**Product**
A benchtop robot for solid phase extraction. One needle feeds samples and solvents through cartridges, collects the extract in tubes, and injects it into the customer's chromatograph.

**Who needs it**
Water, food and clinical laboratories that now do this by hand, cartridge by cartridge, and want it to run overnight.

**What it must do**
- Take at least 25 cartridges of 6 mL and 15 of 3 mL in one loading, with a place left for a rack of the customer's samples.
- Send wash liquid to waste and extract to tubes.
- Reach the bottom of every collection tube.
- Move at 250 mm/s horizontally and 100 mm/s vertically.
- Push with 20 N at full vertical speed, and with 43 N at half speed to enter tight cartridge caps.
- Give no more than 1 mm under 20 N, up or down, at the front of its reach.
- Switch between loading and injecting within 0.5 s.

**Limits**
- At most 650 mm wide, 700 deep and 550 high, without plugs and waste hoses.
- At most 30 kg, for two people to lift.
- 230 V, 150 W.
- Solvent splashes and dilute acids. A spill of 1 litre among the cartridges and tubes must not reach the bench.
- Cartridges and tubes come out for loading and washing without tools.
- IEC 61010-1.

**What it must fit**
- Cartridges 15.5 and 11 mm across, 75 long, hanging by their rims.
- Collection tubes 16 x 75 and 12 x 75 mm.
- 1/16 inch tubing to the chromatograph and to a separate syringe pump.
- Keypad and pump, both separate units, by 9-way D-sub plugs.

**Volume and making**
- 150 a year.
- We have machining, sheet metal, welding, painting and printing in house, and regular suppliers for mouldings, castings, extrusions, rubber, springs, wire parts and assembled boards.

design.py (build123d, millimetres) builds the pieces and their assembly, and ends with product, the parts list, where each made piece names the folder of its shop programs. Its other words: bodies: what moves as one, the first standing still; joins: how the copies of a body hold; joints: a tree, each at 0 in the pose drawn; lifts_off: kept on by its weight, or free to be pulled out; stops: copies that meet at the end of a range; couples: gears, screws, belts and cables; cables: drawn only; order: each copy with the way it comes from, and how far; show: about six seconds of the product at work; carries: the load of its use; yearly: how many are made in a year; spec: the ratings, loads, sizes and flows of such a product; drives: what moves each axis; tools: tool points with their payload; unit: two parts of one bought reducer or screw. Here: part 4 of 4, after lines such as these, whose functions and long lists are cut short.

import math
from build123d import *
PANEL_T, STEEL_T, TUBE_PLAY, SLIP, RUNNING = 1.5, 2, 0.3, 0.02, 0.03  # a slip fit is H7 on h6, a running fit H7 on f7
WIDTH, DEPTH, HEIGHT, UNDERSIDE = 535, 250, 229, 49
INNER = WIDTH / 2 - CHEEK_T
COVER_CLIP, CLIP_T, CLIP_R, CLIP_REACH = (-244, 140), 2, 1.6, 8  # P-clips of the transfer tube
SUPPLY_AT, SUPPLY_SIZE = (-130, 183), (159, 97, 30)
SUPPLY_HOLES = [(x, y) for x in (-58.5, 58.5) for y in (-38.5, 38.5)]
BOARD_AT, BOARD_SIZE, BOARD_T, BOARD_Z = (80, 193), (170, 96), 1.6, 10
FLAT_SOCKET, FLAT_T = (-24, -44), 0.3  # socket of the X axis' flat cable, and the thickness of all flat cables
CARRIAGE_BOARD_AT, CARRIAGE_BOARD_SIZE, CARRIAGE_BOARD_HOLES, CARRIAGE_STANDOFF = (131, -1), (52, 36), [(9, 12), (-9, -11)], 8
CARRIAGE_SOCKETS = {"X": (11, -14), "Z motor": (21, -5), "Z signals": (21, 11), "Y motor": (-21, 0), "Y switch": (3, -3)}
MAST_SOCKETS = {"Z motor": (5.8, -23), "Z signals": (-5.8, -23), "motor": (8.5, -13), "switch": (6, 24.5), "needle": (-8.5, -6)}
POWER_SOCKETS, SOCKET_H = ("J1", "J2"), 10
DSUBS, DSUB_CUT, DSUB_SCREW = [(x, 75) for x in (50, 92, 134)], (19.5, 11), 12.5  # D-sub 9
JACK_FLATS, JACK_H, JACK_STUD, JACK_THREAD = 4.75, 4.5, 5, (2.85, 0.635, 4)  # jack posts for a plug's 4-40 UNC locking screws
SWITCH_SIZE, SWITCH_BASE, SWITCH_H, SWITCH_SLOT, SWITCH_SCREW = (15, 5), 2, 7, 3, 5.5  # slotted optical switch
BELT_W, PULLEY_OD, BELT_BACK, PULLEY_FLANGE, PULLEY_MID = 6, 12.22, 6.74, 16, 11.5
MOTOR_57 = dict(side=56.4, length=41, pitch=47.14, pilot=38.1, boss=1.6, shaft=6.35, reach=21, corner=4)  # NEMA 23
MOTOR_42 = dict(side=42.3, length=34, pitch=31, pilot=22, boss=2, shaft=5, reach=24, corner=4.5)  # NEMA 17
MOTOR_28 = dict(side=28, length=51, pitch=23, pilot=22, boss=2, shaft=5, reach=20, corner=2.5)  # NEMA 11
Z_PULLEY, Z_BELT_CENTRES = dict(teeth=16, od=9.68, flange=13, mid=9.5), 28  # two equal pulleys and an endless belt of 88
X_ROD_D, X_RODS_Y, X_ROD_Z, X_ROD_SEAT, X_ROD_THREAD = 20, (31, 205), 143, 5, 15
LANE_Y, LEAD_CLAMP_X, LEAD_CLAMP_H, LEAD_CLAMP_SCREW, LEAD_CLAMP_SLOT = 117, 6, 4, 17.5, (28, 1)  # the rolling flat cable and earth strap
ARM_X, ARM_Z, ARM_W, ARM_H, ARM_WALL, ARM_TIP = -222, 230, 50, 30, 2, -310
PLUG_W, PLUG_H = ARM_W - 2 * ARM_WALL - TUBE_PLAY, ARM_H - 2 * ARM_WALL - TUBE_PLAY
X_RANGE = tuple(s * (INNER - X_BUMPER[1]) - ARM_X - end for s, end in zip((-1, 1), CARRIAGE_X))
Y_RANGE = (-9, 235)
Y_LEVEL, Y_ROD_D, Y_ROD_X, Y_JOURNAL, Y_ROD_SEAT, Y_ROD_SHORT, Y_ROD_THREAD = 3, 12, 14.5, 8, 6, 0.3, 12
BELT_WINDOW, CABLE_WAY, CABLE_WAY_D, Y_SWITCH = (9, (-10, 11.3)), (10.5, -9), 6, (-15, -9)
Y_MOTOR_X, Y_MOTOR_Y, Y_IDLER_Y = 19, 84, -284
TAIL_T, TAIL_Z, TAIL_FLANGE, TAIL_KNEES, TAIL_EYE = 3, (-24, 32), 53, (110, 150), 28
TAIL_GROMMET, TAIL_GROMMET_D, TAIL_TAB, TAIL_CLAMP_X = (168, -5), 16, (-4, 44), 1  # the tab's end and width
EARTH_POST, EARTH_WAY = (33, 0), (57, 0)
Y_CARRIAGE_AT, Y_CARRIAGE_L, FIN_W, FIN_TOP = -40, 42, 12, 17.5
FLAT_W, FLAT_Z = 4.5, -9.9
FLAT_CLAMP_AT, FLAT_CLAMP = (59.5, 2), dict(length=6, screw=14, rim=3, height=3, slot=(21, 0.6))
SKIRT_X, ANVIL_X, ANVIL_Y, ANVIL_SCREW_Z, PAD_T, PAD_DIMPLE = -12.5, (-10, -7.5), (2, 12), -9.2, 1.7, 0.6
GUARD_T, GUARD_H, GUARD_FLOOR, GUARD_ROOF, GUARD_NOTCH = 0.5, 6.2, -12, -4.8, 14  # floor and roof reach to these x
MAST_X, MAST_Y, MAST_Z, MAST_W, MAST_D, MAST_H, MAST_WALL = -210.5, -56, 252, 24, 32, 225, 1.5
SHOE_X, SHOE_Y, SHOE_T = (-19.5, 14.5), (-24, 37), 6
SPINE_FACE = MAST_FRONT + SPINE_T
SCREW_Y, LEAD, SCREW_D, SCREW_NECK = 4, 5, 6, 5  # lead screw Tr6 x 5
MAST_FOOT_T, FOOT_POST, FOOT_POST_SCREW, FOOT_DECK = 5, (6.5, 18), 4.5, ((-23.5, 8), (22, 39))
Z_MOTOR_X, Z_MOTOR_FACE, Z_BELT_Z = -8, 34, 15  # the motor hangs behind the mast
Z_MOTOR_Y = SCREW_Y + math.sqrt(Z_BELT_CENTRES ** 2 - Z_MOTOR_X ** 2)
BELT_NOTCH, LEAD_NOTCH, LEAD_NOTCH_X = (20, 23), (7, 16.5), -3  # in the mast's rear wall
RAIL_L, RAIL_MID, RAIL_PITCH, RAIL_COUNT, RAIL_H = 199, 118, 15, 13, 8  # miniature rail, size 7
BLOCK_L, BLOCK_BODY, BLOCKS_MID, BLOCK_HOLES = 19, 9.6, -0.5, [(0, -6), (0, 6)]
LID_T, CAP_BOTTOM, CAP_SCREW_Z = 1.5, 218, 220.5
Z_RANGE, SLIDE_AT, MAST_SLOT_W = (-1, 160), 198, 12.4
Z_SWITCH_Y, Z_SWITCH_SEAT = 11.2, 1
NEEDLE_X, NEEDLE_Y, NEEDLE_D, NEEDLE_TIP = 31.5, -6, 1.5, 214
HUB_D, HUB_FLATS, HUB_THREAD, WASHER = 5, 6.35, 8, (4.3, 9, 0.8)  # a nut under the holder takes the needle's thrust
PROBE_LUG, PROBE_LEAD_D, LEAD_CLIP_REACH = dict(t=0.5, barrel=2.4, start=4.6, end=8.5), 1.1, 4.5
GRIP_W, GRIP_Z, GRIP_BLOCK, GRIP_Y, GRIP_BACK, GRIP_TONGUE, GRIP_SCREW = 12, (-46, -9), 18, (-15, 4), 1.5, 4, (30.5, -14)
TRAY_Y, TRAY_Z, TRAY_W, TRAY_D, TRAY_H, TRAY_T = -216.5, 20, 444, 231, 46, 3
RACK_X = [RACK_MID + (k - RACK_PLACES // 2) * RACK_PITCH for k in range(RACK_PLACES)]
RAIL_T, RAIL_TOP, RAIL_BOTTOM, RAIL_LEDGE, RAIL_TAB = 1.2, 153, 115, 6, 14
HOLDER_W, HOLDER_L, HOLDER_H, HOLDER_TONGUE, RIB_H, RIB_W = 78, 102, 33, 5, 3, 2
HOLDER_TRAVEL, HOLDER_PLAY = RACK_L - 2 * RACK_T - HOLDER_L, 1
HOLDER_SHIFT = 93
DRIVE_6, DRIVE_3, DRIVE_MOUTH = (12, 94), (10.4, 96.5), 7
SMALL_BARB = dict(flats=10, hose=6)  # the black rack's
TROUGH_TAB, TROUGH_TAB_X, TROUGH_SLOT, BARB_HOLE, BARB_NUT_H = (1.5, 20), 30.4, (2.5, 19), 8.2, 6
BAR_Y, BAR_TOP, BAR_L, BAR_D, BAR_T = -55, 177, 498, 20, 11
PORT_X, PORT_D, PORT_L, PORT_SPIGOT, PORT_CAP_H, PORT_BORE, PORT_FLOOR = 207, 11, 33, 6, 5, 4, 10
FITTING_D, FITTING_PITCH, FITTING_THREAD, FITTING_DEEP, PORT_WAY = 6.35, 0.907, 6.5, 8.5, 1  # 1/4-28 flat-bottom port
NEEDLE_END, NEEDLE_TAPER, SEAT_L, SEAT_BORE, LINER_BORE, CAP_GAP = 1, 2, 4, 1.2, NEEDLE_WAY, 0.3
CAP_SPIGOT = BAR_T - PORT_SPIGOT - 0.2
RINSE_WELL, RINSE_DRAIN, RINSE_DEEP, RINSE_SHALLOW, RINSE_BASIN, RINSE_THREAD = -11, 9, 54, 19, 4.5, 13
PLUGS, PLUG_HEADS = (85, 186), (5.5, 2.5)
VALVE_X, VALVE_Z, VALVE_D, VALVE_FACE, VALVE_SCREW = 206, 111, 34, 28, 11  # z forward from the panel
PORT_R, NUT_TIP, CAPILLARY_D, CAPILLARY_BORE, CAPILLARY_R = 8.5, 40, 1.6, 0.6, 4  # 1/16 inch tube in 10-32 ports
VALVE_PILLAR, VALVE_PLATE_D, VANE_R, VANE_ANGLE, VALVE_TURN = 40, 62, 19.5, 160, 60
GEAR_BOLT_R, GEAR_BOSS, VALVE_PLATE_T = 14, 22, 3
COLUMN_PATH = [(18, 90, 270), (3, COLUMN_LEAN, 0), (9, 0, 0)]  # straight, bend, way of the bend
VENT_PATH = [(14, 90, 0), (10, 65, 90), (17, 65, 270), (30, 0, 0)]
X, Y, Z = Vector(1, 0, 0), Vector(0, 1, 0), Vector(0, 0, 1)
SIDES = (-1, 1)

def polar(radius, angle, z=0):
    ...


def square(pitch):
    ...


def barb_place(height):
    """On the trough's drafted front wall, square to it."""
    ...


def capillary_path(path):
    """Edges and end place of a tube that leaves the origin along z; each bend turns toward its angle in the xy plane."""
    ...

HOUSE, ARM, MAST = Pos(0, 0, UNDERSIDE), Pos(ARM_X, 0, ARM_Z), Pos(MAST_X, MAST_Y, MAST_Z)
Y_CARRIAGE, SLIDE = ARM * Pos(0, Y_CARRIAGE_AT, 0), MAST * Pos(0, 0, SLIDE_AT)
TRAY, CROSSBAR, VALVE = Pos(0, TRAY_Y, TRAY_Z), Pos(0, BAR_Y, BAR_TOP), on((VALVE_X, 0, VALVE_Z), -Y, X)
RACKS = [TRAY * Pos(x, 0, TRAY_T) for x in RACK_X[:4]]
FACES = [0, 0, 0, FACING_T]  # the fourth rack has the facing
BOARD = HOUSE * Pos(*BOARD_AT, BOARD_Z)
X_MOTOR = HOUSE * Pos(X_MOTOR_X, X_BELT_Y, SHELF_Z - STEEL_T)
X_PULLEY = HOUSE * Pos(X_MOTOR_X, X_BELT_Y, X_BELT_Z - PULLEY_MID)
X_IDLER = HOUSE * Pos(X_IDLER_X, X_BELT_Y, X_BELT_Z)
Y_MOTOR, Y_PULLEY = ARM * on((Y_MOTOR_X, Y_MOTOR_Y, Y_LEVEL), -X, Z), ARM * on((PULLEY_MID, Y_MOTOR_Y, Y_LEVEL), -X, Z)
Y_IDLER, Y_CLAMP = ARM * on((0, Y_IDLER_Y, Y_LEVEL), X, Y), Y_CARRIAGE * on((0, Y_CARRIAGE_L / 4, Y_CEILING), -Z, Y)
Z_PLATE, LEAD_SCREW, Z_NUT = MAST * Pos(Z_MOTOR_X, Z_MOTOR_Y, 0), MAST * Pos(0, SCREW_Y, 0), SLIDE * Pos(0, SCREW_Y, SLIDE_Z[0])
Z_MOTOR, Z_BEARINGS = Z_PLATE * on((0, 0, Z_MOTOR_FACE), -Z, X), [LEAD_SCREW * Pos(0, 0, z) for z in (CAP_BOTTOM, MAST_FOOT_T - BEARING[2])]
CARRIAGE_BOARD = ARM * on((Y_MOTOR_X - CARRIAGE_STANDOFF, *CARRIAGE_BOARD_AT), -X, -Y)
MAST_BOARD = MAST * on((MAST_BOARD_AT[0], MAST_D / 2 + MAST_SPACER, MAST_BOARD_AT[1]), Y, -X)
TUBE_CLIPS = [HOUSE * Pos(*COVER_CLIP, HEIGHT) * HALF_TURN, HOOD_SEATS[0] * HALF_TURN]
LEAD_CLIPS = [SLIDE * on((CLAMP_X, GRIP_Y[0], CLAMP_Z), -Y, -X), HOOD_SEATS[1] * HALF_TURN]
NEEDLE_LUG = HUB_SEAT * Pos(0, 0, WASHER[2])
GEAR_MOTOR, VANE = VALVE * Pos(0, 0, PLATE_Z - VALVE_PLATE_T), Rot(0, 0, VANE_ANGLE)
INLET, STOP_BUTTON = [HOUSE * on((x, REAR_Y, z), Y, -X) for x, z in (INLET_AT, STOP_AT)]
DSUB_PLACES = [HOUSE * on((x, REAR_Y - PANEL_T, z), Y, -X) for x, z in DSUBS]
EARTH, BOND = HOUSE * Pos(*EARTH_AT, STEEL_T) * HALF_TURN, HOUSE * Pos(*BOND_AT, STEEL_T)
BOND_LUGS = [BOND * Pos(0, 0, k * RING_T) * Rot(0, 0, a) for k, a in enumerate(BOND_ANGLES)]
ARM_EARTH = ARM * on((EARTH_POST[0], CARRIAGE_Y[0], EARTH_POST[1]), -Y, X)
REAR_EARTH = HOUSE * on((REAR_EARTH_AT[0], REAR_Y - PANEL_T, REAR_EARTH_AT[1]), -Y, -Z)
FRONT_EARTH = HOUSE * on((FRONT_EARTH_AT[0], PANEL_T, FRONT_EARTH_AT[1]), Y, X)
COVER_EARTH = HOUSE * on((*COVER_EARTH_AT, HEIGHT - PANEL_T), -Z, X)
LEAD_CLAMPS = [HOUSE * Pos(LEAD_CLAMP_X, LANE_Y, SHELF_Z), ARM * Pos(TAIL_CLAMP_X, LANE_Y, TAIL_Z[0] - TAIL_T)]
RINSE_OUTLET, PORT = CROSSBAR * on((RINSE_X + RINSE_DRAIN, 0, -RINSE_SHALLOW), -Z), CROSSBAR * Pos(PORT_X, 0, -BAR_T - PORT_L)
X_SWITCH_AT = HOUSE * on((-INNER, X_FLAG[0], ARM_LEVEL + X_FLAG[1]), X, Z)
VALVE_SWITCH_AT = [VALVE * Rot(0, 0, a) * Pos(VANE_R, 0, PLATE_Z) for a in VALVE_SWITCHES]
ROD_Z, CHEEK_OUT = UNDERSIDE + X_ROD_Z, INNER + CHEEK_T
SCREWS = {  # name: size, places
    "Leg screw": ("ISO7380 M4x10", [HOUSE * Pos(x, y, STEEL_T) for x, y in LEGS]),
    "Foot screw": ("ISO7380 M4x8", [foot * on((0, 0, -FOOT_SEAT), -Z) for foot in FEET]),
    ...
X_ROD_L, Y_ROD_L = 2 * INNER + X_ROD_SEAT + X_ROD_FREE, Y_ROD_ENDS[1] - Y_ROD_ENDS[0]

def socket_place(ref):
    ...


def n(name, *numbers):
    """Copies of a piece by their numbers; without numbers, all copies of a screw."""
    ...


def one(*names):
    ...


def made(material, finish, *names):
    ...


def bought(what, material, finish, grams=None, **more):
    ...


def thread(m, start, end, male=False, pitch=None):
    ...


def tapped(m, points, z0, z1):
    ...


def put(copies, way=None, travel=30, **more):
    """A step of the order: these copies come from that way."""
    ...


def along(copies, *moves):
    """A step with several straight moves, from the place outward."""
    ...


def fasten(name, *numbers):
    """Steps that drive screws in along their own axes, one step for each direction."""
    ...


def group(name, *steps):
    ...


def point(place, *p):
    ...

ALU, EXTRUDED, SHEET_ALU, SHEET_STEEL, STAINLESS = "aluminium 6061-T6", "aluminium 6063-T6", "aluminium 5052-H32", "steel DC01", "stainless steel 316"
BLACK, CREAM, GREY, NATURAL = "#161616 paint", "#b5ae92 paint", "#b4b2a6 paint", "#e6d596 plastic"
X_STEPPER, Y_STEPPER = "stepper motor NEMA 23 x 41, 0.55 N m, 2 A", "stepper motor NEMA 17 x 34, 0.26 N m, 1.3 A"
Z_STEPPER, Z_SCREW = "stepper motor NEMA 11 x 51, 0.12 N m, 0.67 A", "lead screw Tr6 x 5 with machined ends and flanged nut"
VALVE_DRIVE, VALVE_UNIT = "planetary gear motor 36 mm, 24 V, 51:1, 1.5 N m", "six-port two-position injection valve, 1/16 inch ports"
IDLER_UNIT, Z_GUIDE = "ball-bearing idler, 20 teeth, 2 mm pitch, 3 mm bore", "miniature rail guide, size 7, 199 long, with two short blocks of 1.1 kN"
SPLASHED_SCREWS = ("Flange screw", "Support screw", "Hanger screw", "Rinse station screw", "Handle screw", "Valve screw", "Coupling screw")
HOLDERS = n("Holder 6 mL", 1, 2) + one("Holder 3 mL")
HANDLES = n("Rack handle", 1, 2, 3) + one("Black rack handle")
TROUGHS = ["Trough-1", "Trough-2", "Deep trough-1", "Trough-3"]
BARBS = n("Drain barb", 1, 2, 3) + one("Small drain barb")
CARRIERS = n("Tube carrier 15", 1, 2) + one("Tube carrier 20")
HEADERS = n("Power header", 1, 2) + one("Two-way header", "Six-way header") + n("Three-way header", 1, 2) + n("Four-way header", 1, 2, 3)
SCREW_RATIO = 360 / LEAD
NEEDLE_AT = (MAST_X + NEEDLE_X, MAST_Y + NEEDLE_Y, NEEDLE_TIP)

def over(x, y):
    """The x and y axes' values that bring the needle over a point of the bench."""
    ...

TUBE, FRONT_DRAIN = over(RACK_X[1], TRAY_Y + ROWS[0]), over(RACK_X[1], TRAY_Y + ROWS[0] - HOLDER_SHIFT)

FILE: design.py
SEAT_MOUTH = BAR_TOP - BAR_T - PORT_L + PORT_FLOOR + SEAT_L - (LINER_BORE - SEAT_BORE) / 2
SEATED = NEEDLE_TIP - SEAT_MOUTH + NEEDLE_TAPER * (SEAT_BORE - NEEDLE_END) / (NEEDLE_D - NEEDLE_END)  # the z axis' value at which the tip seals


def rack_steps(k):
    i, out = k + 1, barb_place(0)[1]
    carrier = [group(f"carrier {i}", put(CARRIERS[k]), put(f"Carrier bail-{i}", Z)), put(f"@carrier {i}", Z, 165)] if k < len(CARRIERS) else []
    return [*carrier[:1],
            group(f"rack {i}", put(f"Rack shell-{i}"), put(f"Detent stud-{i}", -Y, 8), put(f"Rack rail-{2 * i - 1}", -X), put(f"Rack rail-{2 * i}", X),
                  *([put("Rack facing-1", -Y)] if FACES[k] else []), put(HANDLES[k], -Y), *fasten("Handle screw", 2 * i - 1, 2 * i),
                  put(TROUGHS[k], Z, 165), along(f"Drain nut-{i}", Z + Y * 0.2, Z * 140), put(f"Drain seal-{i}", out), put(BARBS[k], out), *carrier[1:]),
            along(f"@rack {i}", Z * 26, -Y * 260)]


def holder_steps(k):
    return [group(f"holder {k + 1}", put(HOLDERS[k]), put(f"Holder magnet-{k + 1}", Y, 5)), put(f"@holder {k + 1}", Z, 10)]


def cable(d, finish, *runs, r=0):
    """A cable through the corners of its runs, each run on one body. They are rounded to r where there is room, and to over three diameters."""
    corners = [(body, Vector(p)) for body, *points in runs for p in points]
    stations = [(*corners[0], (corners[1][1] - corners[0][1]).normalized())]
    for (_, before), (body, at), (_, after) in zip(corners, corners[1:], corners[2:]):
        way_in, way_out = (at - before).normalized(), (after - at).normalized()
        turn = math.tan(math.radians(way_in.get_angle(way_out)) / 2)
        back = max(3.1 * d * turn, min(r * turn, (at - before).length / 2, (after - at).length / 2))
        stations += [(body, at - way_in * back, way_in), (body, at + way_out * back, way_out)]
    stations.append((*corners[-1], stations[-1][2]))
    stations = [s for s, before in zip(stations, [None] + stations) if not before or (s[1] - before[1]).length > 0.3]
    return {"d": d, "finish": finish, "through": [[body, [round(c, 2) for c in at], [round(c, 3) for c in way]] for body, at, way in stations]}


def header(ref, rise, across=0):
    """Two corners of a lead that rises from its plug on the board."""
    return [point(socket_place(ref), across, 0, z) for z in (SOCKET_H, SOCKET_H + rise)]


def terminal(k, rise):
    """Two corners of a lead that rises from a screw terminal of the supply."""
    return [point(HOUSE, SUPPLY_AT[0] + SUPPLY_SIZE[0] / 2 - 9, SUPPLY_AT[1] + 9.5 * k, STEEL_T + SUPPLY_SIZE[2] - 13 + z) for z in (0, rise)]


def lug(place):
    """Two corners of a lead that leaves the barrel of a ring terminal."""
    return at(place, (10, 0, 1.7), (19, 0, 1.7))


def plug(board, socket, way, *reach):
    """Corners of a lead that leaves a side-entry socket of a board, lying along it."""
    return [point(board, *(Vector(*socket, BOARD_T + 1.5) + way * length)) for length in reach]


def rolling(y, d):
    """Through the shelf's clamp and round the rolling bow to the level of the tail's clamp."""
    low, high = (point(clamp, 0, 0, d / 2)[2] for clamp in LEAD_CLAMPS)
    return [(LEAD_CLAMP_X + 10, y, low), (BOW, y, low), (BOW, y, high)]


def mast_cable(k, name):
    """One of two flat cables that stand on edge: through the tail's clamp, along the guard's wall, round the bow, through the carriage's clamp and up to the mast."""
    out, (x, z), level, clamped = (k + 0.5) * FLAT_T, CABLE_WAY, CARRIAGE_BOARD_AT[1] + CARRIAGE_SOCKETS[name][1], Y_MOTOR_X - TAIL_T - FLAT_T / 2
    tail = [(14, 94, level), (14, 76, level), *[(clamped, FLAT_CLAMP_AT[0] + s * 8, level) for s in (1, -1)]]
    fixed, moving, riser, rear = PLUG_W / 2 - GUARD_T - 0.1 - out, ANVIL_X[0] - 2 * FLAT_T + out, -7 + out, Y_CARRIAGE_AT + Y_CARRIAGE_L / 2 + 2.5
    beside, over = (FOOT_DECK[0][1] + 0.8 - out, SHOE_Y[1] + 2.5), Z_MOTOR_FACE + MOTOR_28["length"] + 4
    return cable(FLAT_T, FLAT, ("arm", *plug(CARRIAGE_BOARD, CARRIAGE_SOCKETS[name], X, 3, 7), *at(ARM, *tail, (x - out, 24, z), (x - out, -6, z)),
                                *at(ARM, (x - out + 3, -14, FLAT_Z), (fixed, -32, FLAT_Z), (fixed, ARM_BOW, FLAT_Z), (moving, ARM_BOW, FLAT_Z))),
                 ("mast", *at(Y_CARRIAGE, (moving, ANVIL_Y[1] + 3, FLAT_Z)), *at(ARM, (riser, rear - 3, FLAT_Z), (riser, rear, FLAT_Z), (riser, rear, -6), (riser, rear, 9)),
                  *at(ARM, (riser + 3, rear, 12.5), (riser + 3, rear, 19 - out)), *at(MAST, (*beside, -3 - out), (*beside, 5), (*beside, over)),
                  *plug(MAST_BOARD, MAST_SOCKETS[name], -Y, 12, 3)), r=16)


def coil(start, end, turns):
    """Corners of a heat-set coil of the transfer tube, four to a turn."""
    axis = Plane(origin=start, z_dir=Vector(end) - Vector(start))
    axis = Plane(origin=start, z_dir=axis.z_dir, x_dir=axis.z_dir.cross(Z))
    step = (Vector(end) - Vector(start)).length / (4 * turns)
    return [tuple(axis.from_local_coords(polar(TUBE_R * math.sqrt(2), 45 + 90 * k, k * step))) for k in range(4 * turns + 1)]


def at(place, *points):
    return [point(place, *p) for p in points]


BOW, ARM_BOW, TUBE_R = -246, -175, 15  # the X and Y bows at home, and the transfer tube's least radius
FLAT_Y, STRAP_Y, HUB_TOP = CARRIAGE_BOARD_AT[0] - CARRIAGE_SOCKETS["X"][0], LANE_Y - 11, GRIP_Z[0] + GRIP_BLOCK + 9
INLET_PINS = [at(INLET, (x, y, -24), (x, y, z)) for x, y, z in ((7, -15.5, -36), (-7, -15.5, -46), (0, -11.5, -40))]
VALVE_LEADS = [at(place, (3.4, 0, 6), (26, 0, 6), (26, 0, -70)) for place in VALVE_SWITCH_AT]
LEAD_SET, SIGNAL, EARTH_WIRE, FLAT = "black rubber", "grey plastic", "#7da32a plastic", "white plastic"

CABLES = [
    cable(2.4, "brown plastic", ("frame", *terminal(3, 40), *INLET_PINS[0][::-1])),
    cable(2.4, "blue plastic", ("frame", *terminal(2, 40), *INLET_PINS[1][::-1])),
    cable(2.4, EARTH_WIRE, ("frame", *lug(EARTH), (-47, 228, 105), (-75, 211.5, 127.5), *INLET_PINS[2][::-1])),
    cable(2.4, EARTH_WIRE, ("frame", *lug(BOND_LUGS[0]), (-43.5, 185, 92), *terminal(1, 24)[::-1])),
    cable(2.4, EARTH_WIRE, ("frame", *lug(BOND_LUGS[1]), (-34.5, 214, 72), *at(REAR_EARTH, (30, 0, 1.7), (10, 0, 1.7)))),
    cable(2.4, EARTH_WIRE, ("frame", *lug(BOND_LUGS[3]), (-29.5, 60, 56), (-6, 30, 89), *lug(FRONT_EARTH)[::-1])),
    # The cover's lead has a service loop of 300 behind the supply, so that the cover lifts clear before its nut is undone.
    cable(2.4, EARTH_WIRE, ("frame", *lug(BOND_LUGS[4]), (-14, 212, 75), (-14, 241, 75), (-175, 241, 75), (-175, 241, 95), (-14, 243, 95), (-14, 243, 262),
                            *lug(COVER_EARTH)[::-1])),
    cable(2, "red plastic", ("frame", *terminal(-1, 30), *header("J1", 28, -2)[::-1])),
    cable(2, "black plastic", ("frame", *terminal(-2, 34), *header("J1", 32, 2)[::-1])),
    cable(3, LEAD_SET, ("frame", *header("J2", 25), (241, 240, 110), (241, 240, 239), (215, 209.5, 239), *at(STOP_BUTTON, (0, 0, -42), (0, 0, -28)))),
    *[cable(3, SIGNAL, ("frame", *header(ref, 25), *at(place, (0, 0, -22.5), (0, 0, -10)))) for ref, place in zip(("J10", "J11", "J12"), DSUB_PLACES)],
    cable(3.5, LEAD_SET, ("frame", *header("J3", 30), (-40, 70, 115), *at(X_MOTOR, (80, 0, -36), (MOTOR_57["side"] / 2, 0, -36)))),
    cable(1.2, SIGNAL, ("frame", *header("J7", 25), (1.5 - INNER, 140, 96), *at(X_SWITCH_AT, (0, 16 - 140, 1.5), (0, -SWITCH_SIZE[1] / 2, 1.5)))),
    cable(3, LEAD_SET, ("frame", *header("J6", 20), (135, 160, VALVE_Z), *at(GEAR_MOTOR, (0, 0, -116), (0, 0, -98.5)))),
    *[cable(1.2, SIGNAL, ("frame", *header("J9", 22, 2.5 * s), *lead[::-1])) for s, lead in zip(SIDES, VALVE_LEADS)],
    # A 20-way flat cable and the arm's earth strap roll side by side at R18, clamped on the shelf and on the carriage's tail.
    cable(FLAT_T, FLAT, ("frame", *plug(BOARD, FLAT_SOCKET, -Y, 3, 10), (56, 149, 130), (56, 149, 167), (56, FLAT_Y, 166.3), *rolling(FLAT_Y, FLAT_T)),
          ("arm", point(LEAD_CLAMPS[1], 7.2, FLAT_Y - LANE_Y, FLAT_T / 2), *plug(CARRIAGE_BOARD, CARRIAGE_SOCKETS["X"], -Y, 3)), r=18),
    cable(1, "tin", ("frame", *lug(BOND_LUGS[2]), (-13.5, 184, 85), (26, 152, 150), (26, 152, 167), (26, STRAP_Y, 166.6), *rolling(STRAP_Y, 1)),
          ("arm", point(LEAD_CLAMPS[1], 10, STRAP_Y - LANE_Y, 0.5), *at(ARM, (13.5, STRAP_Y, -20), (13.5, STRAP_Y + 8, -8), (13.5, TAIL_GROMMET[0] - 3, -8)),
           *at(ARM, (EARTH_WAY[0], TAIL_GROMMET[0] - 3, -8), (EARTH_WAY[0], 80, 0), (EARTH_WAY[0], 4, 0)), *at(ARM_EARTH, (14, 0, 1.7), (10, 0, 1.7))), r=18),
    cable(3, LEAD_SET, ("arm", *plug(CARRIAGE_BOARD, CARRIAGE_SOCKETS["Y motor"], -X, 4, 18), *at(ARM, (46, 170, -4), (46, Y_MOTOR_Y + MOTOR_42["side"] / 2, -4)))),

    cable(1.2, SIGNAL, ("arm", *plug(CARRIAGE_BOARD, CARRIAGE_SOCKETS["Y switch"], X, 3, 8),
                        *at(ARM, (6, 108, -10.5), (6, 60, -10.5), (-1, 26, -8.6), (-1, -3.4, -8.6), (Y_SWITCH[0] + SWITCH_SIZE[0] / 2, -3.4, -8.6)))),
    # Two 8-way flat cables, 4.5 wide, roll in the arm at R16: one for the Z motor, one for the mast's signals.
    mast_cable(0, "Z motor"),
    mast_cable(1, "Z signals"),
    cable(2.5, LEAD_SET, ("mast", *at(MAST, *[(-16, Z_MOTOR_Y + MOTOR_28["side"] / 2 + y, z) for y, z in ((0, 79), (8, 79), (8, 95))], (-22.5, 20.6, 99)),
                          *plug(MAST_BOARD, MAST_SOCKETS["motor"], X, 11, 3))),
    cable(1.2, SIGNAL, ("mast", *at(MAST, *[(LEAD_NOTCH_X, Z_SWITCH_Y + y, CAP_BOTTOM + Z_SWITCH_SEAT - 5) for y in (SWITCH_SIZE[1] / 2, 9)]),
                        *plug(MAST_BOARD, MAST_SOCKETS["switch"], Y, 20, 3))),
    # The detector's screened lead flexes between a clip on the hood and one on the needle holder, and ends in a crimped lug under the needle's nut.
    cable(PROBE_LEAD_D, LEAD_SET,
          ("mast", *plug(MAST_BOARD, MAST_SOCKETS["needle"], -X, 3, 12), *at(LEAD_CLIPS[1], (17.5, 20, 4), (LEAD_CLIP_REACH, 15, 4)),
           *at(LEAD_CLIPS[1], (LEAD_CLIP_REACH, 7, CLIP_R), (LEAD_CLIP_REACH, -84, CLIP_R))),
          ("slide", *at(LEAD_CLIPS[0], (LEAD_CLIP_REACH, -72, CLIP_R), (LEAD_CLIP_REACH, GRIP_BLOCK / 2 + WASHER[2] + PROBE_LUG["barrel"] / 2, CLIP_R)),
           point(NEEDLE_LUG, PROBE_LUG["end"], 0, PROBE_LUG["barrel"] / 2)), r=TUBE_R),
    cable(CAPILLARY_D, "#d8d4c0 plastic",
          ("frame", (-250, -60, 100), (-262, -60, 108), (-284, -60, 128), (-300, -60, 160), (-308, -55, 190), (-285, 40, 215), (-284, 162, 240), (-284, 162, 284),
           *at(TUBE_CLIPS[0], (CLIP_REACH, -22, CLIP_R), (CLIP_REACH, 15, CLIP_R)), *coil((-242, 95, 305), (-224, 20, 335), 8)),
          ("mast", *at(TUBE_CLIPS[1], (CLIP_REACH, 20, CLIP_R), (CLIP_REACH, -115, CLIP_R))),
          ("slide", *at(SLIDE, (NEEDLE_X, NEEDLE_Y, 29), (NEEDLE_X, NEEDLE_Y, HUB_TOP))), r=20),
    # The valve's ports: at 90 degrees the line from the injection port, 150 and 330 the sample loop, 30 the vent, 210 the column;
    # 270 takes the chromatograph's pump. At 0 the port fills the loop; at 60 the pump drives the loop's sample onto the column.
    cable(1.6, "stainless steel", ("frame", point(PORT, 0, 0, -4.5), *at(VALVE, (1, PORT_R, -BAR_Y), polar(PORT_R, 90, NUT_TIP)))),
    cable(1.6, "stainless steel", ("frame", *at(VALVE, polar(PORT_R, 330, NUT_TIP), polar(PORT_R, 330, 46), (26, -34, 40), (24, -50, 26), (6, -30, 22),
                                                (-20, -8, 34), (-17, 6, 48), polar(PORT_R, 150, 48), polar(PORT_R, 150, NUT_TIP)))),
    cable(1.6, "stainless steel", ("frame", *at(VALVE, polar(PORT_R, 270, NUT_TIP), polar(PORT_R, 270, NUT_TIP + 5.2), (-3, -21, NUT_TIP + 3)),
                                   (178, -44, 95), (110, -50, 95), (80, -70, 1), (60, -295, 1), (110, -327, 1), (218, -324, 1)), r=20),
]

product = {
    "name": "Solid phase extraction robot",
    "yearly": 150,
    "pieces": {
        **made(ALU, BLACK, "Left cheek", "Right cheek", "Leg", "Arm root", "Arm cap", "Mast shoe", "Mast cap", "Needle arm", "Tray support", "Crossbar hanger"),
        **made("aluminium 7075-T6", BLACK, "Y carriage"),  # for the thin walls round the pressed bushes
        **made(ALU, "aluminium", "X carriage", "Idler post", "Idler fork", "Mast spine", "Mast foot", "Z motor plate", "Z slide", "Valve flange", "Valve coupling"),
        **made(EXTRUDED, BLACK, "Arm tube", "Mast tube"),
        **made(EXTRUDED, CREAM, "Fascia"),
        **made(EXTRUDED, "aluminium", "Rack handle"),
        "Black rack handle": {"folder": "rack_handle", "material": EXTRUDED, "finish": "black anodised"},
        **made(SHEET_STEEL, CREAM, "Front panel"),
        **made(SHEET_STEEL, BLACK, "Base", "Drive shelf"),
        **made("mild steel S235", BLACK, "Carriage tail", "Idler slider"),
        **made(SHEET_ALU, "aluminium", "Valve plate"),
        **made(SHEET_ALU, CREAM, "Cover"),
        **made(SHEET_ALU, GREY, "Tray", "Tray front", "Tray back"),
        **made(ALU, GREY, "Rack locator"),
        **made(SHEET_ALU, BLACK, "Rear panel", "Tray deck", "Rack facing"),
        **made(SHEET_ALU, "#80807c paint", "Rack shell", "Rack rail"),
        **made("acetal (POM)", "black plastic", "Needle holder", "Needle foot"),
        **made("PP", "#d8d4c0 plastic", "Rinse station"),
        **made("PTFE", "white plastic", "Needle seal"),
        **made("PA12", "black plastic", "Board hood", "Cable pad"),
        **made("PET", "black plastic", "Cable guard"),
        **made("PP", NATURAL, "Holder 6 mL", "Holder 3 mL", "Tube carrier 15", "Tube carrier 20", "Trough", "Deep trough"),
        **made("rubber NBR", "black rubber", "X bumper", "Y bumper"),  # sheet of 80 Shore A
        **made(STAINLESS, "stainless steel", "Column capillary", "Vent capillary", "Carrier bail"),
        **{name: {**made(STAINLESS, "stainless steel", name)[name], "threads": [thread(8, (0, 0, 1.5), (0, 0, length), True), *more]}
           for name, length, more in (("Port cap", CAP_SPIGOT, []), ("Port body", PORT_SPIGOT, [
               thread(FITTING_D, (0, 0, -PORT_L), (0, 0, FITTING_THREAD - PORT_L), pitch=FITTING_PITCH)]))},
        "Crossbar": {**made(ALU, BLACK, "Crossbar")["Crossbar"], "threads": tapped(8, [(PORT_X, 0)], 0, -BAR_T)},
        **made("FR4", "green", "Controller board", "Carriage board", "Mast board"),
        **{name: {"bought": size, "finish": "blackened steel"} for name, (size, _) in SCREWS.items()},
        **{name: bought(SCREWS[name][0], "stainless steel 304", "stainless steel") for name in SPLASHED_SCREWS},
        **{name: bought(SCREWS[name][0], "stainless steel 304", "blackened steel") for name in SCREWS if name.startswith("Needle")},
        "Flat cable screw": bought(SCREWS["Flat cable screw"][0], "PA6", "white plastic"),
        "Panel nut": {"bought": "CLINCH M4"}, "Tail nut": {"bought": "CLINCH M4"}, "Base nut": {"bought": "CLINCH M4"},
        "Cover nut": {"bought": "CLINCH M3"}, "Board nut": {"bought": "CLINCH M2.5"},
        "Standoff": {"bought": "STANDOFF M3x10"}, "Carriage standoff": {"bought": "STANDOFF M3x8"},
        "Detent stud": {"bought": "STUD M4x6"}, "Holder magnet": {"bought": "MAGNET 6x3"},
        "Earth stud": {"bought": "STUD M4x10"}, "Painted earth stud": {"bought": "STUD M4x10", "finish": CREAM}, "Bonding stud": {"bought": "STUD M4x15"},
        "Inlet nut": {"bought": "ISO4032 M3"}, "Lead clamp nut": {"bought": "ISO4032 M3"}, "Needle clamp insert": {"bought": "INSERT M3x4"},
        "Earth nut": {"bought": "ISO10511 M4"}, "X motor nut": {"bought": "ISO10511 M4"}, "Rear bush nut": {"bought": "ISO7040 M5"},
        "Needle nut": bought("ISO10511 M4", "stainless steel 304", "stainless steel"), "Needle washer": bought("ISO7089 M4", "stainless steel 304", "stainless steel"),
        "Flag pin": {"bought": "ISO2338 2x10"}, "Root dowel": {"bought": "ISO2338 2.5x12"}, "Idler pin": {"bought": "ISO2338 3x12"},
        "Bearing outer ring": {"bought": "BEARING 684"}, "Bearing inner ring": {"bought": "BEARING 684"},
        "Foot": bought("screw-on rubber foot 20 x 15 with steel washer", "rubber", "black rubber"),
        "X rod": bought("hardened and ground shaft 20 h6 x 518, black chromed, one end tapped M6", "hardened shaft steel", "blackened steel",
                        threads=tapped(6, [(0, 0)], 0, X_ROD_THREAD)),
        "Y rod": bought("hardened and ground shaft 12 f7 x 313.4, hard chromed, ends turned to 8 h6 and tapped M4", "hardened shaft steel", "steel",
                        threads=tapped(4, [(0, 0)], 0, Y_ROD_THREAD) + tapped(4, [(0, 0)], Y_ROD_L, Y_ROD_L - Y_ROD_THREAD)),
        "Ball bush": bought("linear ball bush 20 x 32 x 42, standard, 882 N", "bearing steel 100Cr6", "steel", 87),
        "Rear ball bush": bought("linear ball bush 20 x 32 x 42, flanged, 882 N", "bearing steel 100Cr6", "steel", 180),
        "Bronze bush": bought("wrapped composite bush 12 x 14 x 12", "mild steel strip with sintered bronze and PTFE lining", "tin-plated steel", 3.7),
        "X motor": bought(X_STEPPER, "steel", "blackened steel", 430), "X motor shaft": bought(X_STEPPER, "steel", "steel", 20),
        "Y motor": bought(Y_STEPPER, "steel", "blackened steel", 210, threads=tapped(3, square(MOTOR_42["pitch"]), 0, -4.5)),
        "Y motor shaft": bought(Y_STEPPER, "steel", "steel", 10),
        "Z motor": bought(Z_STEPPER, "steel", "blackened steel", 190, threads=tapped(2.5, square(MOTOR_28["pitch"]), 0, -2.5)),
        "Z motor shaft": bought(Z_STEPPER, "steel", "steel", 10),
        "Lead screw": bought(Z_SCREW, "stainless steel 304", "stainless steel", 38),
        "Lead nut": bought(Z_SCREW, "acetal (POM)", "white plastic", 1),
        "Z pulley": bought("toothed pulley, 16 teeth, 2 mm pitch, 5 bore, 14 long", ALU, "aluminium",
                           threads=[thread(3, polar(Z_PULLEY["flange"] / 2, a, 3.5), polar(SCREW_NECK / 2, a, 3.5)) for a in (0, 90)]),
        "Z belt": bought("endless toothed belt GT2 x 6, 88 long", "rubber", "black rubber", flexible=True),
        **{name: bought(f"toothed pulley, 20 teeth, 2 mm pitch, {motor['shaft']} bore", ALU, "aluminium",
                        threads=[thread(3, polar(PULLEY_FLANGE / 2, a, 3.5), polar(motor["shaft"] / 2, a, 3.5)) for a in (0, 90)])
           for name, motor in (("X pulley", MOTOR_57), ("Y pulley", MOTOR_42))},
        "Idler": bought(IDLER_UNIT, ALU, "aluminium", 4), "Idler sleeve": bought(IDLER_UNIT, "stainless steel 304", "steel", 1),
        "X belt": bought("toothed belt GT2 x 6, 940 long", "rubber", "black rubber", flexible=True),
        "Y belt": bought("toothed belt GT2 x 6, 776 long", "rubber", "black rubber", flexible=True),
        "Belt clamp": bought("toothed clamping plate for GT2 x 6 belt", ALU, "aluminium"),
        "Valve pillar": bought("hexagon pillar M4 x 40", "steel", "zinc steel", threads=tapped(4, [(0, 0)], 0, VALVE_PILLAR)),
        "Earth post": bought("hexagon post M4 x 8, male", "brass C360", "brass", threads=[thread(4, (0, 0, 0), (0, 0, -7), True)]),
        "Cable liner": bought("insulating sleeve 6 x 5.6", "PA6", "white plastic"),
        "Tube clip": bought("P-clip for 1/16 inch tube, M3", "PA6", "black plastic"),
        "Lead clip": bought("P-clip for 1.1 mm lead, M3", "PA6", "black plastic"),
        "Tail grommet": bought("rubber grommet for a 16 mm hole, 16 x 12, 3 mm panel", "rubber", "black rubber", flexible=True),
        "Lead clamp": bought("screw-on clamp for flat cable, 28 wide", "PA6", "black plastic"),
        "Flat cable clamp": bought("screw-on clamp for flat cable, 21 wide", "PA6", "black plastic"),
        "Ring terminal": bought("crimp ring lug M4, 1.5 mm2", "copper", "tin"), "Needle lug": bought("crimp ring lug M4, 0.5 mm2", "copper", "tin"),
        "Z rail": bought(Z_GUIDE, "stainless steel 420", "steel", 44),
        "Z rail block": bought(Z_GUIDE, "stainless steel 420", "steel", 7, threads=tapped(2, BLOCK_HOLES, RAIL_H, RAIL_H - 2.5)),
        "Optical switch": bought("slotted optical sensor 5 V with lead", "PC", "black plastic", 1),
        "Needle": bought("sampling needle 1.5 x 0.8 in a 2.5 support sleeve, M4 bulkhead hub with ferrule fitting for 1/16 inch tube", STAINLESS, "stainless steel",
                         threads=[thread(4, (0, 0, -GRIP_BLOCK), (0, 0, -GRIP_BLOCK - HUB_THREAD), True)]),
        "Port liner": bought("PTFE tube 4 x 3", "PTFE", "white plastic"),
        "Port fitting": bought("flangeless nut and ferrule 1/4-28 for 1/16 inch tube", STAINLESS, "stainless steel",
                               threads=[thread(FITTING_D, (0, 0, -0.5), (0, 0, FITTING_THREAD - 1.5), True, FITTING_PITCH)]),
        **{name: bought(f"bulkhead hose barb {hose} mm with long collar, M8 x 0.75", "PP", "black plastic", threads=[thread(8, (0, 0, 0), (0, 0, -11), True)])
           for name, hose in (("Drain barb", 8), ("Small drain barb", SMALL_BARB["hose"]))},
        "Drain nut": bought("bulkhead nut M8 x 0.75, 11 across flats", "PP", "black plastic", threads=tapped(8, [(0, 0)], 0, BARB_NUT_H)),
        "Rinse barb": bought("hose barb 8 mm, M6", "PP", "black plastic", threads=[thread(6, (0, 0, 0), (0, 0, 2 - RINSE_THREAD), True)]),
        "Drain seal": bought("flat sealing washer 8 x 11.5 x 1.5, expanded PTFE", "PTFE foam", "white plastic"),
        "Rinse seal": bought("flat sealing washer 6 x 10 x 1.5, expanded PTFE", "PTFE foam", "white plastic"),
        **{name: bought(f"slotted blanking plug M8 x 0.75, head {head} high", "PP", "#d8d4c0 plastic", threads=[thread(8, (0, 0, 0), (0, 0, -6), True)])
           for name, head in zip(("Tall blanking plug", "Blanking plug"), PLUG_HEADS)},
        "Injection valve": bought(VALVE_UNIT, STAINLESS, "stainless steel", 180, threads=tapped(4, [(s * VALVE_SCREW, 0) for s in SIDES], 4, 12)),
        "Valve rotor": bought(VALVE_UNIT, STAINLESS, "stainless steel", 10),
        "Valve motor": bought(VALVE_DRIVE, "steel", "steel", 400, threads=tapped(3, [polar(GEAR_BOLT_R, 90 * k) for k in range(4)], 0, -7)),
        "Valve motor shaft": bought(VALVE_DRIVE, "steel", "steel", 10),
        "Guard column": bought("guard column holder with finger-tight fittings", STAINLESS, "stainless steel", 55),
        "Finger fitting": bought("finger-tight PEEK fitting, 1/16 inch", "PPSU", "#b39b6b plastic"),
        "Power supply": bought("enclosed switching supply 230 V to 24 V, 6.5 A, 150 W", SHEET_ALU, "aluminium", 480,
                               threads=tapped(3, SUPPLY_HOLES, 0, 2)),
        "Mains inlet": bought("mains inlet IEC C14 with 2 A fuse and two-pole switch, 250 V", "PA6 V0", "black plastic", 35),
        "Stop button": bought("latching stop button 16 mm, 1 NC, 24 V", "PA6", "red plastic", 20, threads=[thread(16, (0, 0, 0), (0, 0, -10), True, 1)]),
        "Stop button nut": bought("panel ring nut M16 x 1", "brass C360", "nickel", threads=[thread(16, (0, 0, 0), (0, 0, 3), pitch=1)]),
        "Signal socket": bought("D-sub socket, 9 ways, with M3 inserts", "steel", "steel", 8, threads=tapped(3, [(s * DSUB_SCREW, 0) for s in SIDES], 0, -4)),
        "Jack post": bought("D-sub jack post, M3 stud, 4-40 UNC socket", "brass C360", "nickel",
                            threads=[thread(3, (0, 0, 0), (0, 0, -JACK_STUD), True),
                                     thread(JACK_THREAD[0], (0, 0, JACK_H), (0, 0, JACK_H - JACK_THREAD[2]), pitch=JACK_THREAD[1])]),
        "Power header": bought("JST VH header and plug, 2 ways, 10 A", "PA6", "white plastic", 1),
        **{f"{word}-way header": bought(f"JST XH header and plug, {ways} ways, 3 A", "PA6", "white plastic", 1)
           for word, ways in (("Two", 2), ("Three", 3), ("Four", 4), ("Six", 6))},
    },
    "bodies": {
        "frame": ["Base-1"],
        "x pulley": one("X motor shaft", "X pulley") + n("Pulley screw", 1, 2),
        "x idler": ["Idler-1"],
        "arm": one("X carriage", "Belt clamp", "Flag pin", "Earth post", "Carriage tail", "Tail grommet", "Rear ball bush", "Y motor", "Y belt",
                   "Arm root", "Arm cap", "Idler fork", "Idler pin", "Arm tube", "Cable liner", "Cable guard", "Flat cable clamp", "Carriage board")
        + n("Carriage standoff", 1, 2) + ["Lead clamp-2"] + n("Lead clamp screw", 3, 4) + n("Lead clamp nut", 3, 4)
        + n("Ball bush", 1, 2) + n("Clamp screw", 1, 2) + n("Tail nut", 1, 2, 3, 4) + n("Root dowel", 1, 2) + n("Y rod", 1, 2) + n("Y bumper", 1, 2, 3)
        + ["Ring terminal-2", "Idler sleeve-2", "Optical switch-2"] + n("Switch screw", 3, 4) + n("Rear bush nut", 1, 2, 3, 4)
        + [c for name in ("Tail", "Rear bush", "Root", "Y rod", "Y motor", "Cap", "Fork", "Arm tube", "Carriage board", "Flat cable clamp") for c in n(f"{name} screw")],
        "y pulley": one("Y motor shaft", "Y pulley") + n("Pulley screw", 3, 4),
        "y idler": ["Idler-2"],
        "mast": one("Y carriage", "Mast shoe", "Mast spine", "Mast tube", "Mast cap", "Mast foot", "Z motor plate", "Needle foot",
                    "Z motor", "Z belt", "Z rail", "Mast board", "Board hood", "Cable pad")
        + n("Bronze bush", 1, 2, 3, 4) + ["Belt clamp-2", "Flag pin-2", "Optical switch-3", "Tube clip-2", "Lead clip-2"] + n("Clamp screw", 3, 4) + n("Switch screw", 5, 6)
        + n("Bearing outer ring", 1, 2) + n("Board nut", 1, 2)
        + [c for name in ("Shoe", "Lug", "Spine", "Z motor", "Motor plate", "Rail", "Mast cap", "Needle foot", "Hood", "Hood clip", "Flat cable")
           for c in n(f"{name} screw")],
        "lead screw": one("Lead screw", "Z pulley") + n("Bearing inner ring", 1, 2) + n("Z pulley screw", 1, 2),
        "z pulley": ["Z motor shaft-1", "Z pulley-2"] + n("Z pulley screw", 3, 4),
        "slide": one("Z slide", "Lead nut", "Needle arm", "Needle holder", "Needle clamp insert", "Lead clip", "Needle", "Needle washer", "Needle lug", "Needle nut")
        + n("Z rail block", 1, 2) + ["Flag pin-3"]
        + [c for name in ("Slide", "Lead nut", "Needle arm", "Needle holder", "Needle clamp") for c in n(f"{name} screw")],
        "valve rotor": one("Valve rotor", "Valve coupling", "Valve motor shaft") + ["Flag pin-4"] + n("Coupling screw"),
        **{f"holder {k + 1}": [copy, f"Holder magnet-{k + 1}"] for k, copy in enumerate(HOLDERS)},
    },
    "joins": [
        # Clinch nuts, standoffs and studs go in before their sheets are painted, with threads and seats masked; in the order they follow it
        *[[c, "Front panel-1", "press"] for c in n("Panel nut", *range(1, 9))],
        *[[c, "Carriage tail-1", "press"] for c in n("Tail nut", 1, 2, 3, 4) + n("Carriage standoff", 1, 2)],
        *[[c, "Base-1", "press"] for c in n("Standoff", *range(1, 7)) + n("Base nut", 1, 2) + one("Earth stud", "Bonding stud")],
        *[[f"Detent stud-{k}", f"Rack shell-{k}", "press"] for k in range(1, 5)], ["Cover nut-1", "Cover-1", "press"],
        *[[c, "Mast tube-1", "press"] for c in n("Board nut", 1, 2)],
        ["Earth stud-2", "Rear panel-1", "press"], ["Painted earth stud-1", "Front panel-1", "press"], ["Painted earth stud-2", "Cover-1", "press"],
        ["Needle clamp insert-1", "Needle holder-1", "press"],  # knurled and set in hot
        *[[c, "Controller board-1", "solder"] for c in HEADERS],
        *[[c, "X carriage-1", "glue"] for c in n("Ball bush", 1, 2)],
        *[[c, "Y carriage-1", "press"] for c in n("Bronze bush", 1, 2, 3, 4)],  # sold oversize, and drawn as fitted
        *[[c, "Arm root-1", "press"] for c in n("Root dowel", 1, 2)],
        *[[c, "X rod-1", "press"] for c in n("X bumper", 1, 2)],
        *[[c, "Y rod-2", "press"] for c in n("Y bumper", 1, 2, 3)],
        *[[f"Flag pin-{k + 1}", c, "glue"] for k, c in enumerate(one("X carriage", "Y carriage", "Z slide", "Valve coupling"))],
        ["Tail grommet-1", "Carriage tail-1", "snap"], ["Cable liner-1", "Arm root-1", "glue"], ["Idler pin-1", "Idler fork-1", "press"],
        *[[c, "Lead screw-1", "press"] for c in n("Bearing inner ring", 1, 2)],  # on the bench, by the inner ring; the outer rings are slip fits
        *[[f"Holder magnet-{k + 1}", c, "press"] for k, c in enumerate(HOLDERS)],
        *[[f"Carrier bail-{k + 1}", c, "press"] for k, c in enumerate(CARRIERS)],
        *[[c, "Tray-1", "weld"] for c in one("Tray front", "Tray back") + n("Rack locator", 1, 2)],
        ["Tray-1", "Tray deck-1", "rests"],
        *[[f"Rack rail-{k}", f"Rack shell-{(k + 1) // 2}", "weld"] for k in range(1, 9)],
        *[[f"Rack shell-{k}", "Tray-1", "rests"] for k in range(1, 5)],
        *[[c, f"Rack shell-{k + 1}", "rests"] for pieces in (TROUGHS, CARRIERS) for k, c in enumerate(pieces)],
        ["Column capillary-1", "Injection valve-1", "crimp"], ["Vent capillary-1", "Injection valve-1", "crimp"],
        ["Guard column-1", "Column capillary-1", "crimp"], ["Finger fitting-1", "Vent capillary-1", "crimp"],
    ],
    "joints": [
        {"name": "x", "type": "slide", "on": "frame", "moves": "arm", "at": [ARM_X, X_RODS_Y[0], ROD_Z], "axis": [1, 0, 0], "range": list(X_RANGE)},
        {"name": "y", "type": "slide", "on": "arm", "moves": "mast", "at": point(Y_CARRIAGE, Y_ROD_X, 0, Y_LEVEL), "axis": [0, -1, 0], "range": list(Y_RANGE)},
        {"name": "z", "type": "slide", "on": "mast", "moves": "slide", "at": point(SLIDE, 0, SPINE_FACE + 3, 0), "axis": [0, 0, -1], "range": list(Z_RANGE)},
        {"name": "valve", "type": "hinge", "on": "frame", "moves": "valve rotor", "at": point(VALVE, 0, 0, 0), "axis": [0, -1, 0], "range": [0, VALVE_TURN]},
        {"name": "x pulley", "type": "hinge", "on": "frame", "moves": "x pulley", "at": point(X_PULLEY, 0, 0, PULLEY_MID), "axis": [0, 0, 1]},
        {"name": "x idler", "type": "hinge", "on": "frame", "moves": "x idler", "at": point(X_IDLER, 0, 0, 0), "axis": [0, 0, 1]},
        {"name": "y pulley", "type": "hinge", "on": "arm", "moves": "y pulley", "at": point(Y_PULLEY, 0, 0, PULLEY_MID), "axis": [1, 0, 0]},
        {"name": "y idler", "type": "hinge", "on": "arm", "moves": "y idler", "at": point(Y_IDLER, 0, 0, 0), "axis": [1, 0, 0]},
        {"name": "lead screw", "type": "hinge", "on": "mast", "moves": "lead screw", "at": point(LEAD_SCREW, 0, 0, Z_BELT_Z), "axis": [0, 0, 1]},
        {"name": "z pulley", "type": "hinge", "on": "mast", "moves": "z pulley", "at": point(Z_MOTOR, 0, 0, 0), "axis": [0, 0, 1]},
        # The holders have no drive of their own: the needle pushes them by their drive holes, friction keeps them, and a magnet at the rear stop.
        *[{"name": f"holder {k + 1}", "type": "slide", "on": "frame", "moves": f"holder {k + 1}", "at": point(RACKS[k], 0, HOLDER_L / 2, RAIL_TOP),
           "axis": [0, -1, 0], "range": [0, HOLDER_TRAVEL], "lifts_off": True} for k in range(len(HOLDERS))],
    ],
    "stops": [
        *[{"joint": "x", "at": at, "between": ["X carriage-1", f"X bumper-{k + 1}"]} for k, at in enumerate(X_RANGE)],
        *[{"joint": "y", "at": at, "between": ["Y carriage-1", f"Y bumper-{k + 2}"]} for k, at in enumerate(Y_RANGE)],
        *[{"joint": "z", "at": at, "between": ["Needle arm-1", "Mast tube-1"]} for at in Z_RANGE],
        *[{"joint": f"holder {k + 1}", "at": at, "between": [copy, f"Rack shell-{k + 1}"]} for k, copy in enumerate(HOLDERS) for at in (0, HOLDER_TRAVEL)],
    ],
    "couples": [
        {"follows": "x pulley", "drive": "x", "between": ["Belt clamp-1", "X pulley-1"], "belt": "X belt-1"},
        {"follows": "x idler", "drive": "x pulley", "between": ["Idler-1", "X pulley-1"], "belt": "X belt-1"},
        {"follows": "y pulley", "drive": "y", "between": ["Belt clamp-2", "Y pulley-1"], "belt": "Y belt-1"},
        {"follows": "y idler", "drive": "y pulley", "between": ["Idler-2", "Y pulley-1"], "belt": "Y belt-1"},
        {"follows": "lead screw", "drive": "z", "ratio": SCREW_RATIO, "between": ["Lead screw-1", "Lead nut-1"], "unit": True},
        {"follows": "z pulley", "drive": "lead screw", "between": ["Z pulley-2", "Z pulley-1"], "belt": "Z belt-1"},
    ],
    "drives": [
        {"joint": "x", "by": one("X motor", "X motor shaft"), "rated": 26, "peak": 60, "speed": 250},
        {"joint": "y", "by": one("Y motor", "Y motor shaft"), "rated": 20, "peak": 40, "speed": 250},
        # Z, at an efficiency of 0.57: a third of the motor's torque gives 28 N at full speed. Caps are pressed at half speed, with half of it: 43 N.
        {"joint": "z", "by": one("Z motor", "Z motor shaft"), "rated": 28, "peak": 60, "speed": 100},
        {"joint": "valve", "by": one("Valve motor", "Valve motor shaft"), "rated": 1.5, "peak": 3, "speed": 300},
    ],
    "tools": [{"on": "Needle-1", "at": list(NEEDLE_AT), "payload_kg": 0.1}],
    # Rails: 230 V, 2 A fused, from the inlet to the supply; 24 V, 6.5 A from the supply to J1; 5 V, 0.5 A from the board's converter.
    # A 10 A relay and a MOSFET in series feed all four drivers: the relay closes without current, and the MOSFET then ramps the rail up at 2.2 A.
    # The stop loop runs through the stop button on J2 and, by J10, through the stop key of the keypad, a separate unit at the operator's place.
    # Opened, it drops the relay, turns the MOSFET off and disables the stepper drivers; the controller reads loop, contact and rail.
    # Once dropped, the relay stays out until the controller is told to arm it again.
    # X motor, set to 1.5 A: DRV8825, J3. Y motor, 1.3 A: DRV8825, J4, two ways of the 20-way flat cable a lead, carriage board.
    # Z motor, 0.67 A, quarter steps, 16 kHz: DRV8825, J4, carriage board, two ways of its 8-way flat cable a lead, mast board.
    # Valve motor, limited to 1.9 A: DRV8871, J6. Optical switches, 5 V: X on J7, Y and Z by their boards on J4, both of the valve on J9.
    # Needle: screened lead to the level detector on the mast board, whose 5 V square wave comes back between two grounds on J4.
    # Keypad J10 and pump bus J11: RS-485. Contact input and output: J12.
    # Earth: the inlet has its own stud on the base; a second stud there feeds supply, both panels, cover and arm. Cheeks, shelf and
    # fascia are bonded by their screws, whose seats are masked. The links inside the inlet and the tabs of the panel parts are left out
    "cables": CABLES,
    "carries": [{"on": HOLDERS, "newtons": 20}],
    "order": [
        put("Base-1"), put(n("Standoff", *range(1, 7)) + one("Earth stud", "Bonding stud"), -Z, 16), put(n("Base nut", 1, 2), -Y, 5),
        put(n("Leg", *range(1, 7)), -Z), *fasten("Leg screw"), put(n("Foot", *range(1, 7)), -Z), *fasten("Foot screw", *range(1, 7)),
        *[put(c, Z) for c in n("Ring terminal", 1, 6, 7, 8, 9, 10) + n("Earth nut", 1, 5)],
        group("left cheek", put("Left cheek-1"), put("Optical switch-1", X), *fasten("Switch screw", 1, 2)),
        put("@left cheek", -X), *fasten("Base screw", 1, 2, 3),
        group("valve drive", put("Valve plate-1"), put(n("Optical switch", 4, 5), -Y), *fasten("Valve switch screw"),
              put(one("Valve motor", "Valve motor shaft"), Y), *fasten("Gear motor screw")),
        group("coupling", put("Valve coupling-1"), put("Flag pin-4", Y)),
        group("valve", put("Valve flange-1"), put(one("Injection valve", "Valve rotor"), -Y), *fasten("Valve screw")),
        group("front panel", put("Front panel-1"), put(n("Panel nut", *range(1, 9)), Y, 5),
              put("Painted earth stud-1", -Y), put("Ring terminal-4", Y), put("Earth nut-3", Y),
              put("@valve", -Y), put(n("Valve pillar", 1, 2, 3), Y),
              *fasten("Flange screw"), put("@coupling", Y, 50), put("@valve drive", Y), *fasten("Valve plate screw"), *fasten("Coupling screw")),
        along("@front panel", -Y * 160), *fasten("Front panel screw", 1, 2),
        group("slider", put("Idler slider-1"), put("Idler post-1", Z), *fasten("Idler post screw")),
        group("shelf", put("Drive shelf-1"), put(one("X motor", "X motor shaft"), -Z), *fasten("X motor screw"), put(n("X motor nut", 1, 2, 3, 4), -Z, 40),
              put("X pulley-1", Z), *fasten("Pulley screw", 1, 2),
              put("Lead clamp-1", Z), *fasten("Lead clamp screw", 1, 2), put(n("Lead clamp nut", 1, 2), -Z)),
        put("@shelf", Y, 240), *fasten("Shelf screw", 1, 2),
        put(n("X rod", 1, 2), X), *fasten("X rod screw"), put("X bumper-1", X, 520),
        group("root", put("Arm root-1"), put(n("Root dowel", 1, 2), Y), put("Optical switch-2", -Y), *fasten("Switch screw", 3, 4)),
        group("y carriage", put("Y carriage-1"), put(n("Bronze bush", 1, 2), -Y), put(n("Bronze bush", 3, 4), Y), put("Flag pin-2", Y)),
        group("arm cap", put("Idler fork-1"), put(["Idler-2", "Idler sleeve-2"], Y), put("Idler pin-1", X), put("Arm cap-1", -Y), *fasten("Fork screw")),
        group("tail", put("Carriage tail-1"), put(n("Tail nut", 1, 2, 3, 4), Y, 5), put(n("Carriage standoff", 1, 2), X, 10), put("Tail grommet-1", Z, 35),
              put("Rear ball bush-1", -X, 40), *fasten("Rear bush screw"), put(n("Rear bush nut", 1, 2, 3, 4), X, 35),
              put(one("Y motor", "Y motor shaft"), X), *fasten("Y motor screw"), put("Y pulley-1", -X), *fasten("Pulley screw", 3, 4),
              put("Carriage board-1", -X), *fasten("Carriage board screw"), put("Lead clamp-2", -X), *fasten("Lead clamp screw", 3, 4), put(n("Lead clamp nut", 3, 4), -Z)),
        group("arm", put("X carriage-1"), put("Ball bush-1", -X, 45), put("Ball bush-2", X, 45), put("Flag pin-1", -X),
              put("@root", -Y), *fasten("Root screw"), put("Cable liner-1", -Y), put(n("Y rod", 1, 2), -Y), *fasten("Y rod screw"),
              put("Y bumper-1", -Y, 310), put("Y bumper-2", -Y, 310), put("@y carriage", -Y, 290), put("Y bumper-3", -Y),
              put("@arm cap", -Y, 40), *fasten("Cap screw"),
              put("X belt-1", in_place="threaded"), along("Belt clamp-1", Y * 2, Z * 12, Y * 60), *fasten("Clamp screw", 1, 2),
              put("@tail", Y), *fasten("Tail screw"), put("Ring terminal-2", -Y), put("Earth post-1", -Y),
              put("Y belt-1", in_place="threaded"), put("Belt clamp-2", -Z), *fasten("Clamp screw", 3, 4),
              put("Cable pad-1", -Z), *fasten("Flat cable screw"), put("Cable guard-1", X, 50), put("Flat cable clamp-1", -X), *fasten("Flat cable clamp screw"),
              put("Arm tube-1", -Y, 330), *fasten("Arm tube screw")),
        put("@arm", X, 520), put("X bumper-2", X), along("@slider", -Z * 13, X * 60), *fasten("Slider screw"),
        put("Right cheek-1", X), *fasten("Base screw", 4, 5, 6), *fasten("Front panel screw", 3, 4), *fasten("Shelf screw", 3, 4),
        put(one("Idler", "Idler sleeve"), Z), *fasten("Idler screw"),
        put("Mast shoe-1", Z), *fasten("Shoe screw"),
        group("z slide", put("Z slide-1"), put("Flag pin-3", Z)),
        group("z screw", put("Lead screw-1"), put("Z pulley-1", -Z), *fasten("Z pulley screw", 1, 2),
              put("Z belt-1", Z, 215), put(["Bearing outer ring-2", "Bearing inner ring-2"], -Z),  # the endless belt is hung on while the screw's ends are free
              put("Lead nut-1", Z, 60), put("@z slide", Z, 60), *fasten("Lead nut screw"), put(one("Bearing outer ring", "Bearing inner ring"), Z)),
        group("z drive", put(one("Z motor", "Z motor shaft")), put("Z pulley-2", -Z), *fasten("Z pulley screw", 3, 4), put("Z motor plate-1", -Z), *fasten("Z motor screw")),
        group("mast tube", put("Mast tube-1"), put(n("Board nut", 1, 2), Y, 5)),
        group("mast cap", put("Mast cap-1"), put("Optical switch-3", -Z), *fasten("Switch screw", 5, 6)),
        group("mast", put("Mast spine-1"), put(one("Z rail", "Z rail block"), Y), put("Z rail block-2", Z, 25), *fasten("Rail screw", *range(1, 11)),
              put(n("Rail screw", 11, 12, 13), Y, 8, aside={c: [0, 0, -45] for c in n("Z rail block", 1, 2)}), put("Mast foot-1", Y), *fasten("Spine screw"),
              along("@z screw", Z * 6, Y * 40), *fasten("Slide screw"),
              along("@z drive", -Y * 4, Z * 30), *fasten("Motor plate screw"),  # its pulley dips into the slack belt and is drawn back
              put("@mast tube", Z, 230), put("@mast cap", Z), *fasten("Mast cap screw"),
              put("Mast board-1", Y), put("Board hood-1", Y), put(["Tube clip-2", "Lead clip-2"], Y), *fasten("Hood screw"), *fasten("Hood clip screw")),
        put("@mast", Z), *fasten("Lug screw"), put("Needle arm-1", X), *fasten("Needle arm screw"),
        group("needle holder", put("Needle holder-1"), put("Needle clamp insert-1", -Y, 6)), put("@needle holder", -Y), *fasten("Needle holder screw"),
        put("Needle-1", Z, 215), *[put(c, -Z, 195) for c in one("Needle washer", "Needle lug", "Needle nut")], put("Lead clip-1", -Y), *fasten("Needle clamp screw"),
        along("Needle foot-1", -Z * 10, -Y * 40), *fasten("Needle foot screw"),
        along("Power supply-1", Z * 22, Y * 130), *fasten("Supply screw"),
        group("board", put("Controller board-1"), put(HEADERS, Z, 10)), along("@board", Z * 16, Y * 130), put(n("Board screw"), Z, 230),
        group("rear panel", put("Rear panel-1"), put("Mains inlet-1", Y), *fasten("Inlet screw"), put(n("Inlet nut", 1, 2), -Y),
              put("Stop button-1", Y), put("Stop button nut-1", -Y), put(n("Signal socket", 1, 2, 3), -Y), put(n("Jack post", *range(1, 7)), Y, 6),
              put("Earth stud-2", Y), put("Ring terminal-3", -Y), put("Earth nut-2", -Y)),
        put("@rear panel", Y, 40), *fasten("Rear panel screw"),
        put("Fascia-1", Z, 40), *fasten("Fascia screw"),
        group("cover", put("Cover-1"), put("Painted earth stud-2", Z), put("Ring terminal-5", -Z), put("Earth nut-4", -Z),
              put("Cover nut-1", -Z, 5), put("Tube clip-1", Z), *fasten("Cover clip screw")),
        put("@cover", Z, 235), *fasten("Cover screw"),
        put(n("Tray support", 1, 2), -Y), *fasten("Support screw"), put("Tray deck-1", -Z), *fasten("Deck screw"),
        put(n("Foot", 7, 8), -Z), *fasten("Foot screw", 7, 8),
        put(n("Crossbar hanger", 1, 2), -Y), *fasten("Hanger screw"),
        group("column", put("Column capillary-1"), put("Guard column-1", Vector(*capillary_path(COLUMN_PATH)[2]).rotate(Axis.X, 90))),
        put("@column", -Y),
        group("vent", put("Vent capillary-1"), put("Finger fitting-1", Vector(*capillary_path(VENT_PATH)[2]).rotate(Axis.X, 90))),
        put("@vent", -Y),
        group("crossbar", put("Crossbar-1"), put("Port body-1", -Z), put("Port fitting-1", -Z), put("Needle seal-1", Z, 40), put("Port liner-1", Z, 40),
              put("Port cap-1", Z), put(one("Blanking plug", "Tall blanking plug"), Z),
              put("Rinse station-1", Z, 60), *fasten("Rinse station screw"), put("Rinse seal-1", -Z), put("Rinse barb-1", -Z)),
        along("@crossbar", Z * 15, -Y * 30, Z * 5), *fasten("Crossbar screw"),
        group("tray", put("Tray-1"), put("Tray front-1", -Y), put("Tray back-1", Y), put(n("Rack locator", 1, 2), Z)),
        along("@tray", Z * 10, -Y * 260),
        *[step for k in range(len(RACKS)) for step in rack_steps(k)],
        *[step for k in range(len(HOLDERS)) for step in holder_steps(k)],
    ],

    "show": [
        {"move": TUBE, "seconds": 0.8}, {"move": {"z": 16}, "seconds": 0.3}, {"move": {"z": 0}, "seconds": 0.2},
        {"move": over(RACK_X[1] + DRIVE_6[0], TRAY_Y + DRIVE_6[1]), "seconds": 0.4}, {"move": {"z": 20}, "seconds": 0.2},
        {"move": {**over(RACK_X[1] + DRIVE_6[0], TRAY_Y + DRIVE_6[1] - HOLDER_SHIFT), "holder 2": HOLDER_SHIFT}, "seconds": 0.5},
        {"move": {"z": 0}, "seconds": 0.2}, {"move": FRONT_DRAIN, "seconds": 0.4}, {"move": {"z": 16}, "seconds": 0.3}, {"move": {"z": 0}, "seconds": 0.2},
        {"move": TUBE, "seconds": 0.4}, {"move": {"z": Z_RANGE[1] - 2}, "seconds": 1.6}, {"move": {"z": 0}, "seconds": 1.6},
        {"move": over(PORT_X, BAR_Y), "seconds": 1.2}, {"move": {"z": SEATED}, "seconds": 0.7}, {"move": {"valve": VALVE_TURN}, "seconds": 0.3},
    ],
    # The mass, with tray and four racks but without the pump, is an estimate. The loads are 20 N at the arm's tip, and a cap's 43 N on the needle.
    "spec": {"grams": 20000, "size": [WIDTH, None, MAST_Z + MAST_H], "volts": 230, "watts": 150,
             "loads": [{"on": "Arm cap-1", "newtons": 20, "way": [0, 0, 1], "at": [ARM_X, ARM_TIP, ARM_Z]},
                       {"on": "Needle-1", "newtons": 43, "way": [0, 0, 1], "at": list(NEEDLE_AT)}],
             "flows": [{"of": "water", "bar": 3, "in": point(SLIDE, NEEDLE_X, NEEDLE_Y, GRIP_Z[0] + GRIP_BLOCK + 5),
                        "out": [*NEEDLE_AT[:2], NEEDLE_TIP + 1], "bore": 0.7}]},
}
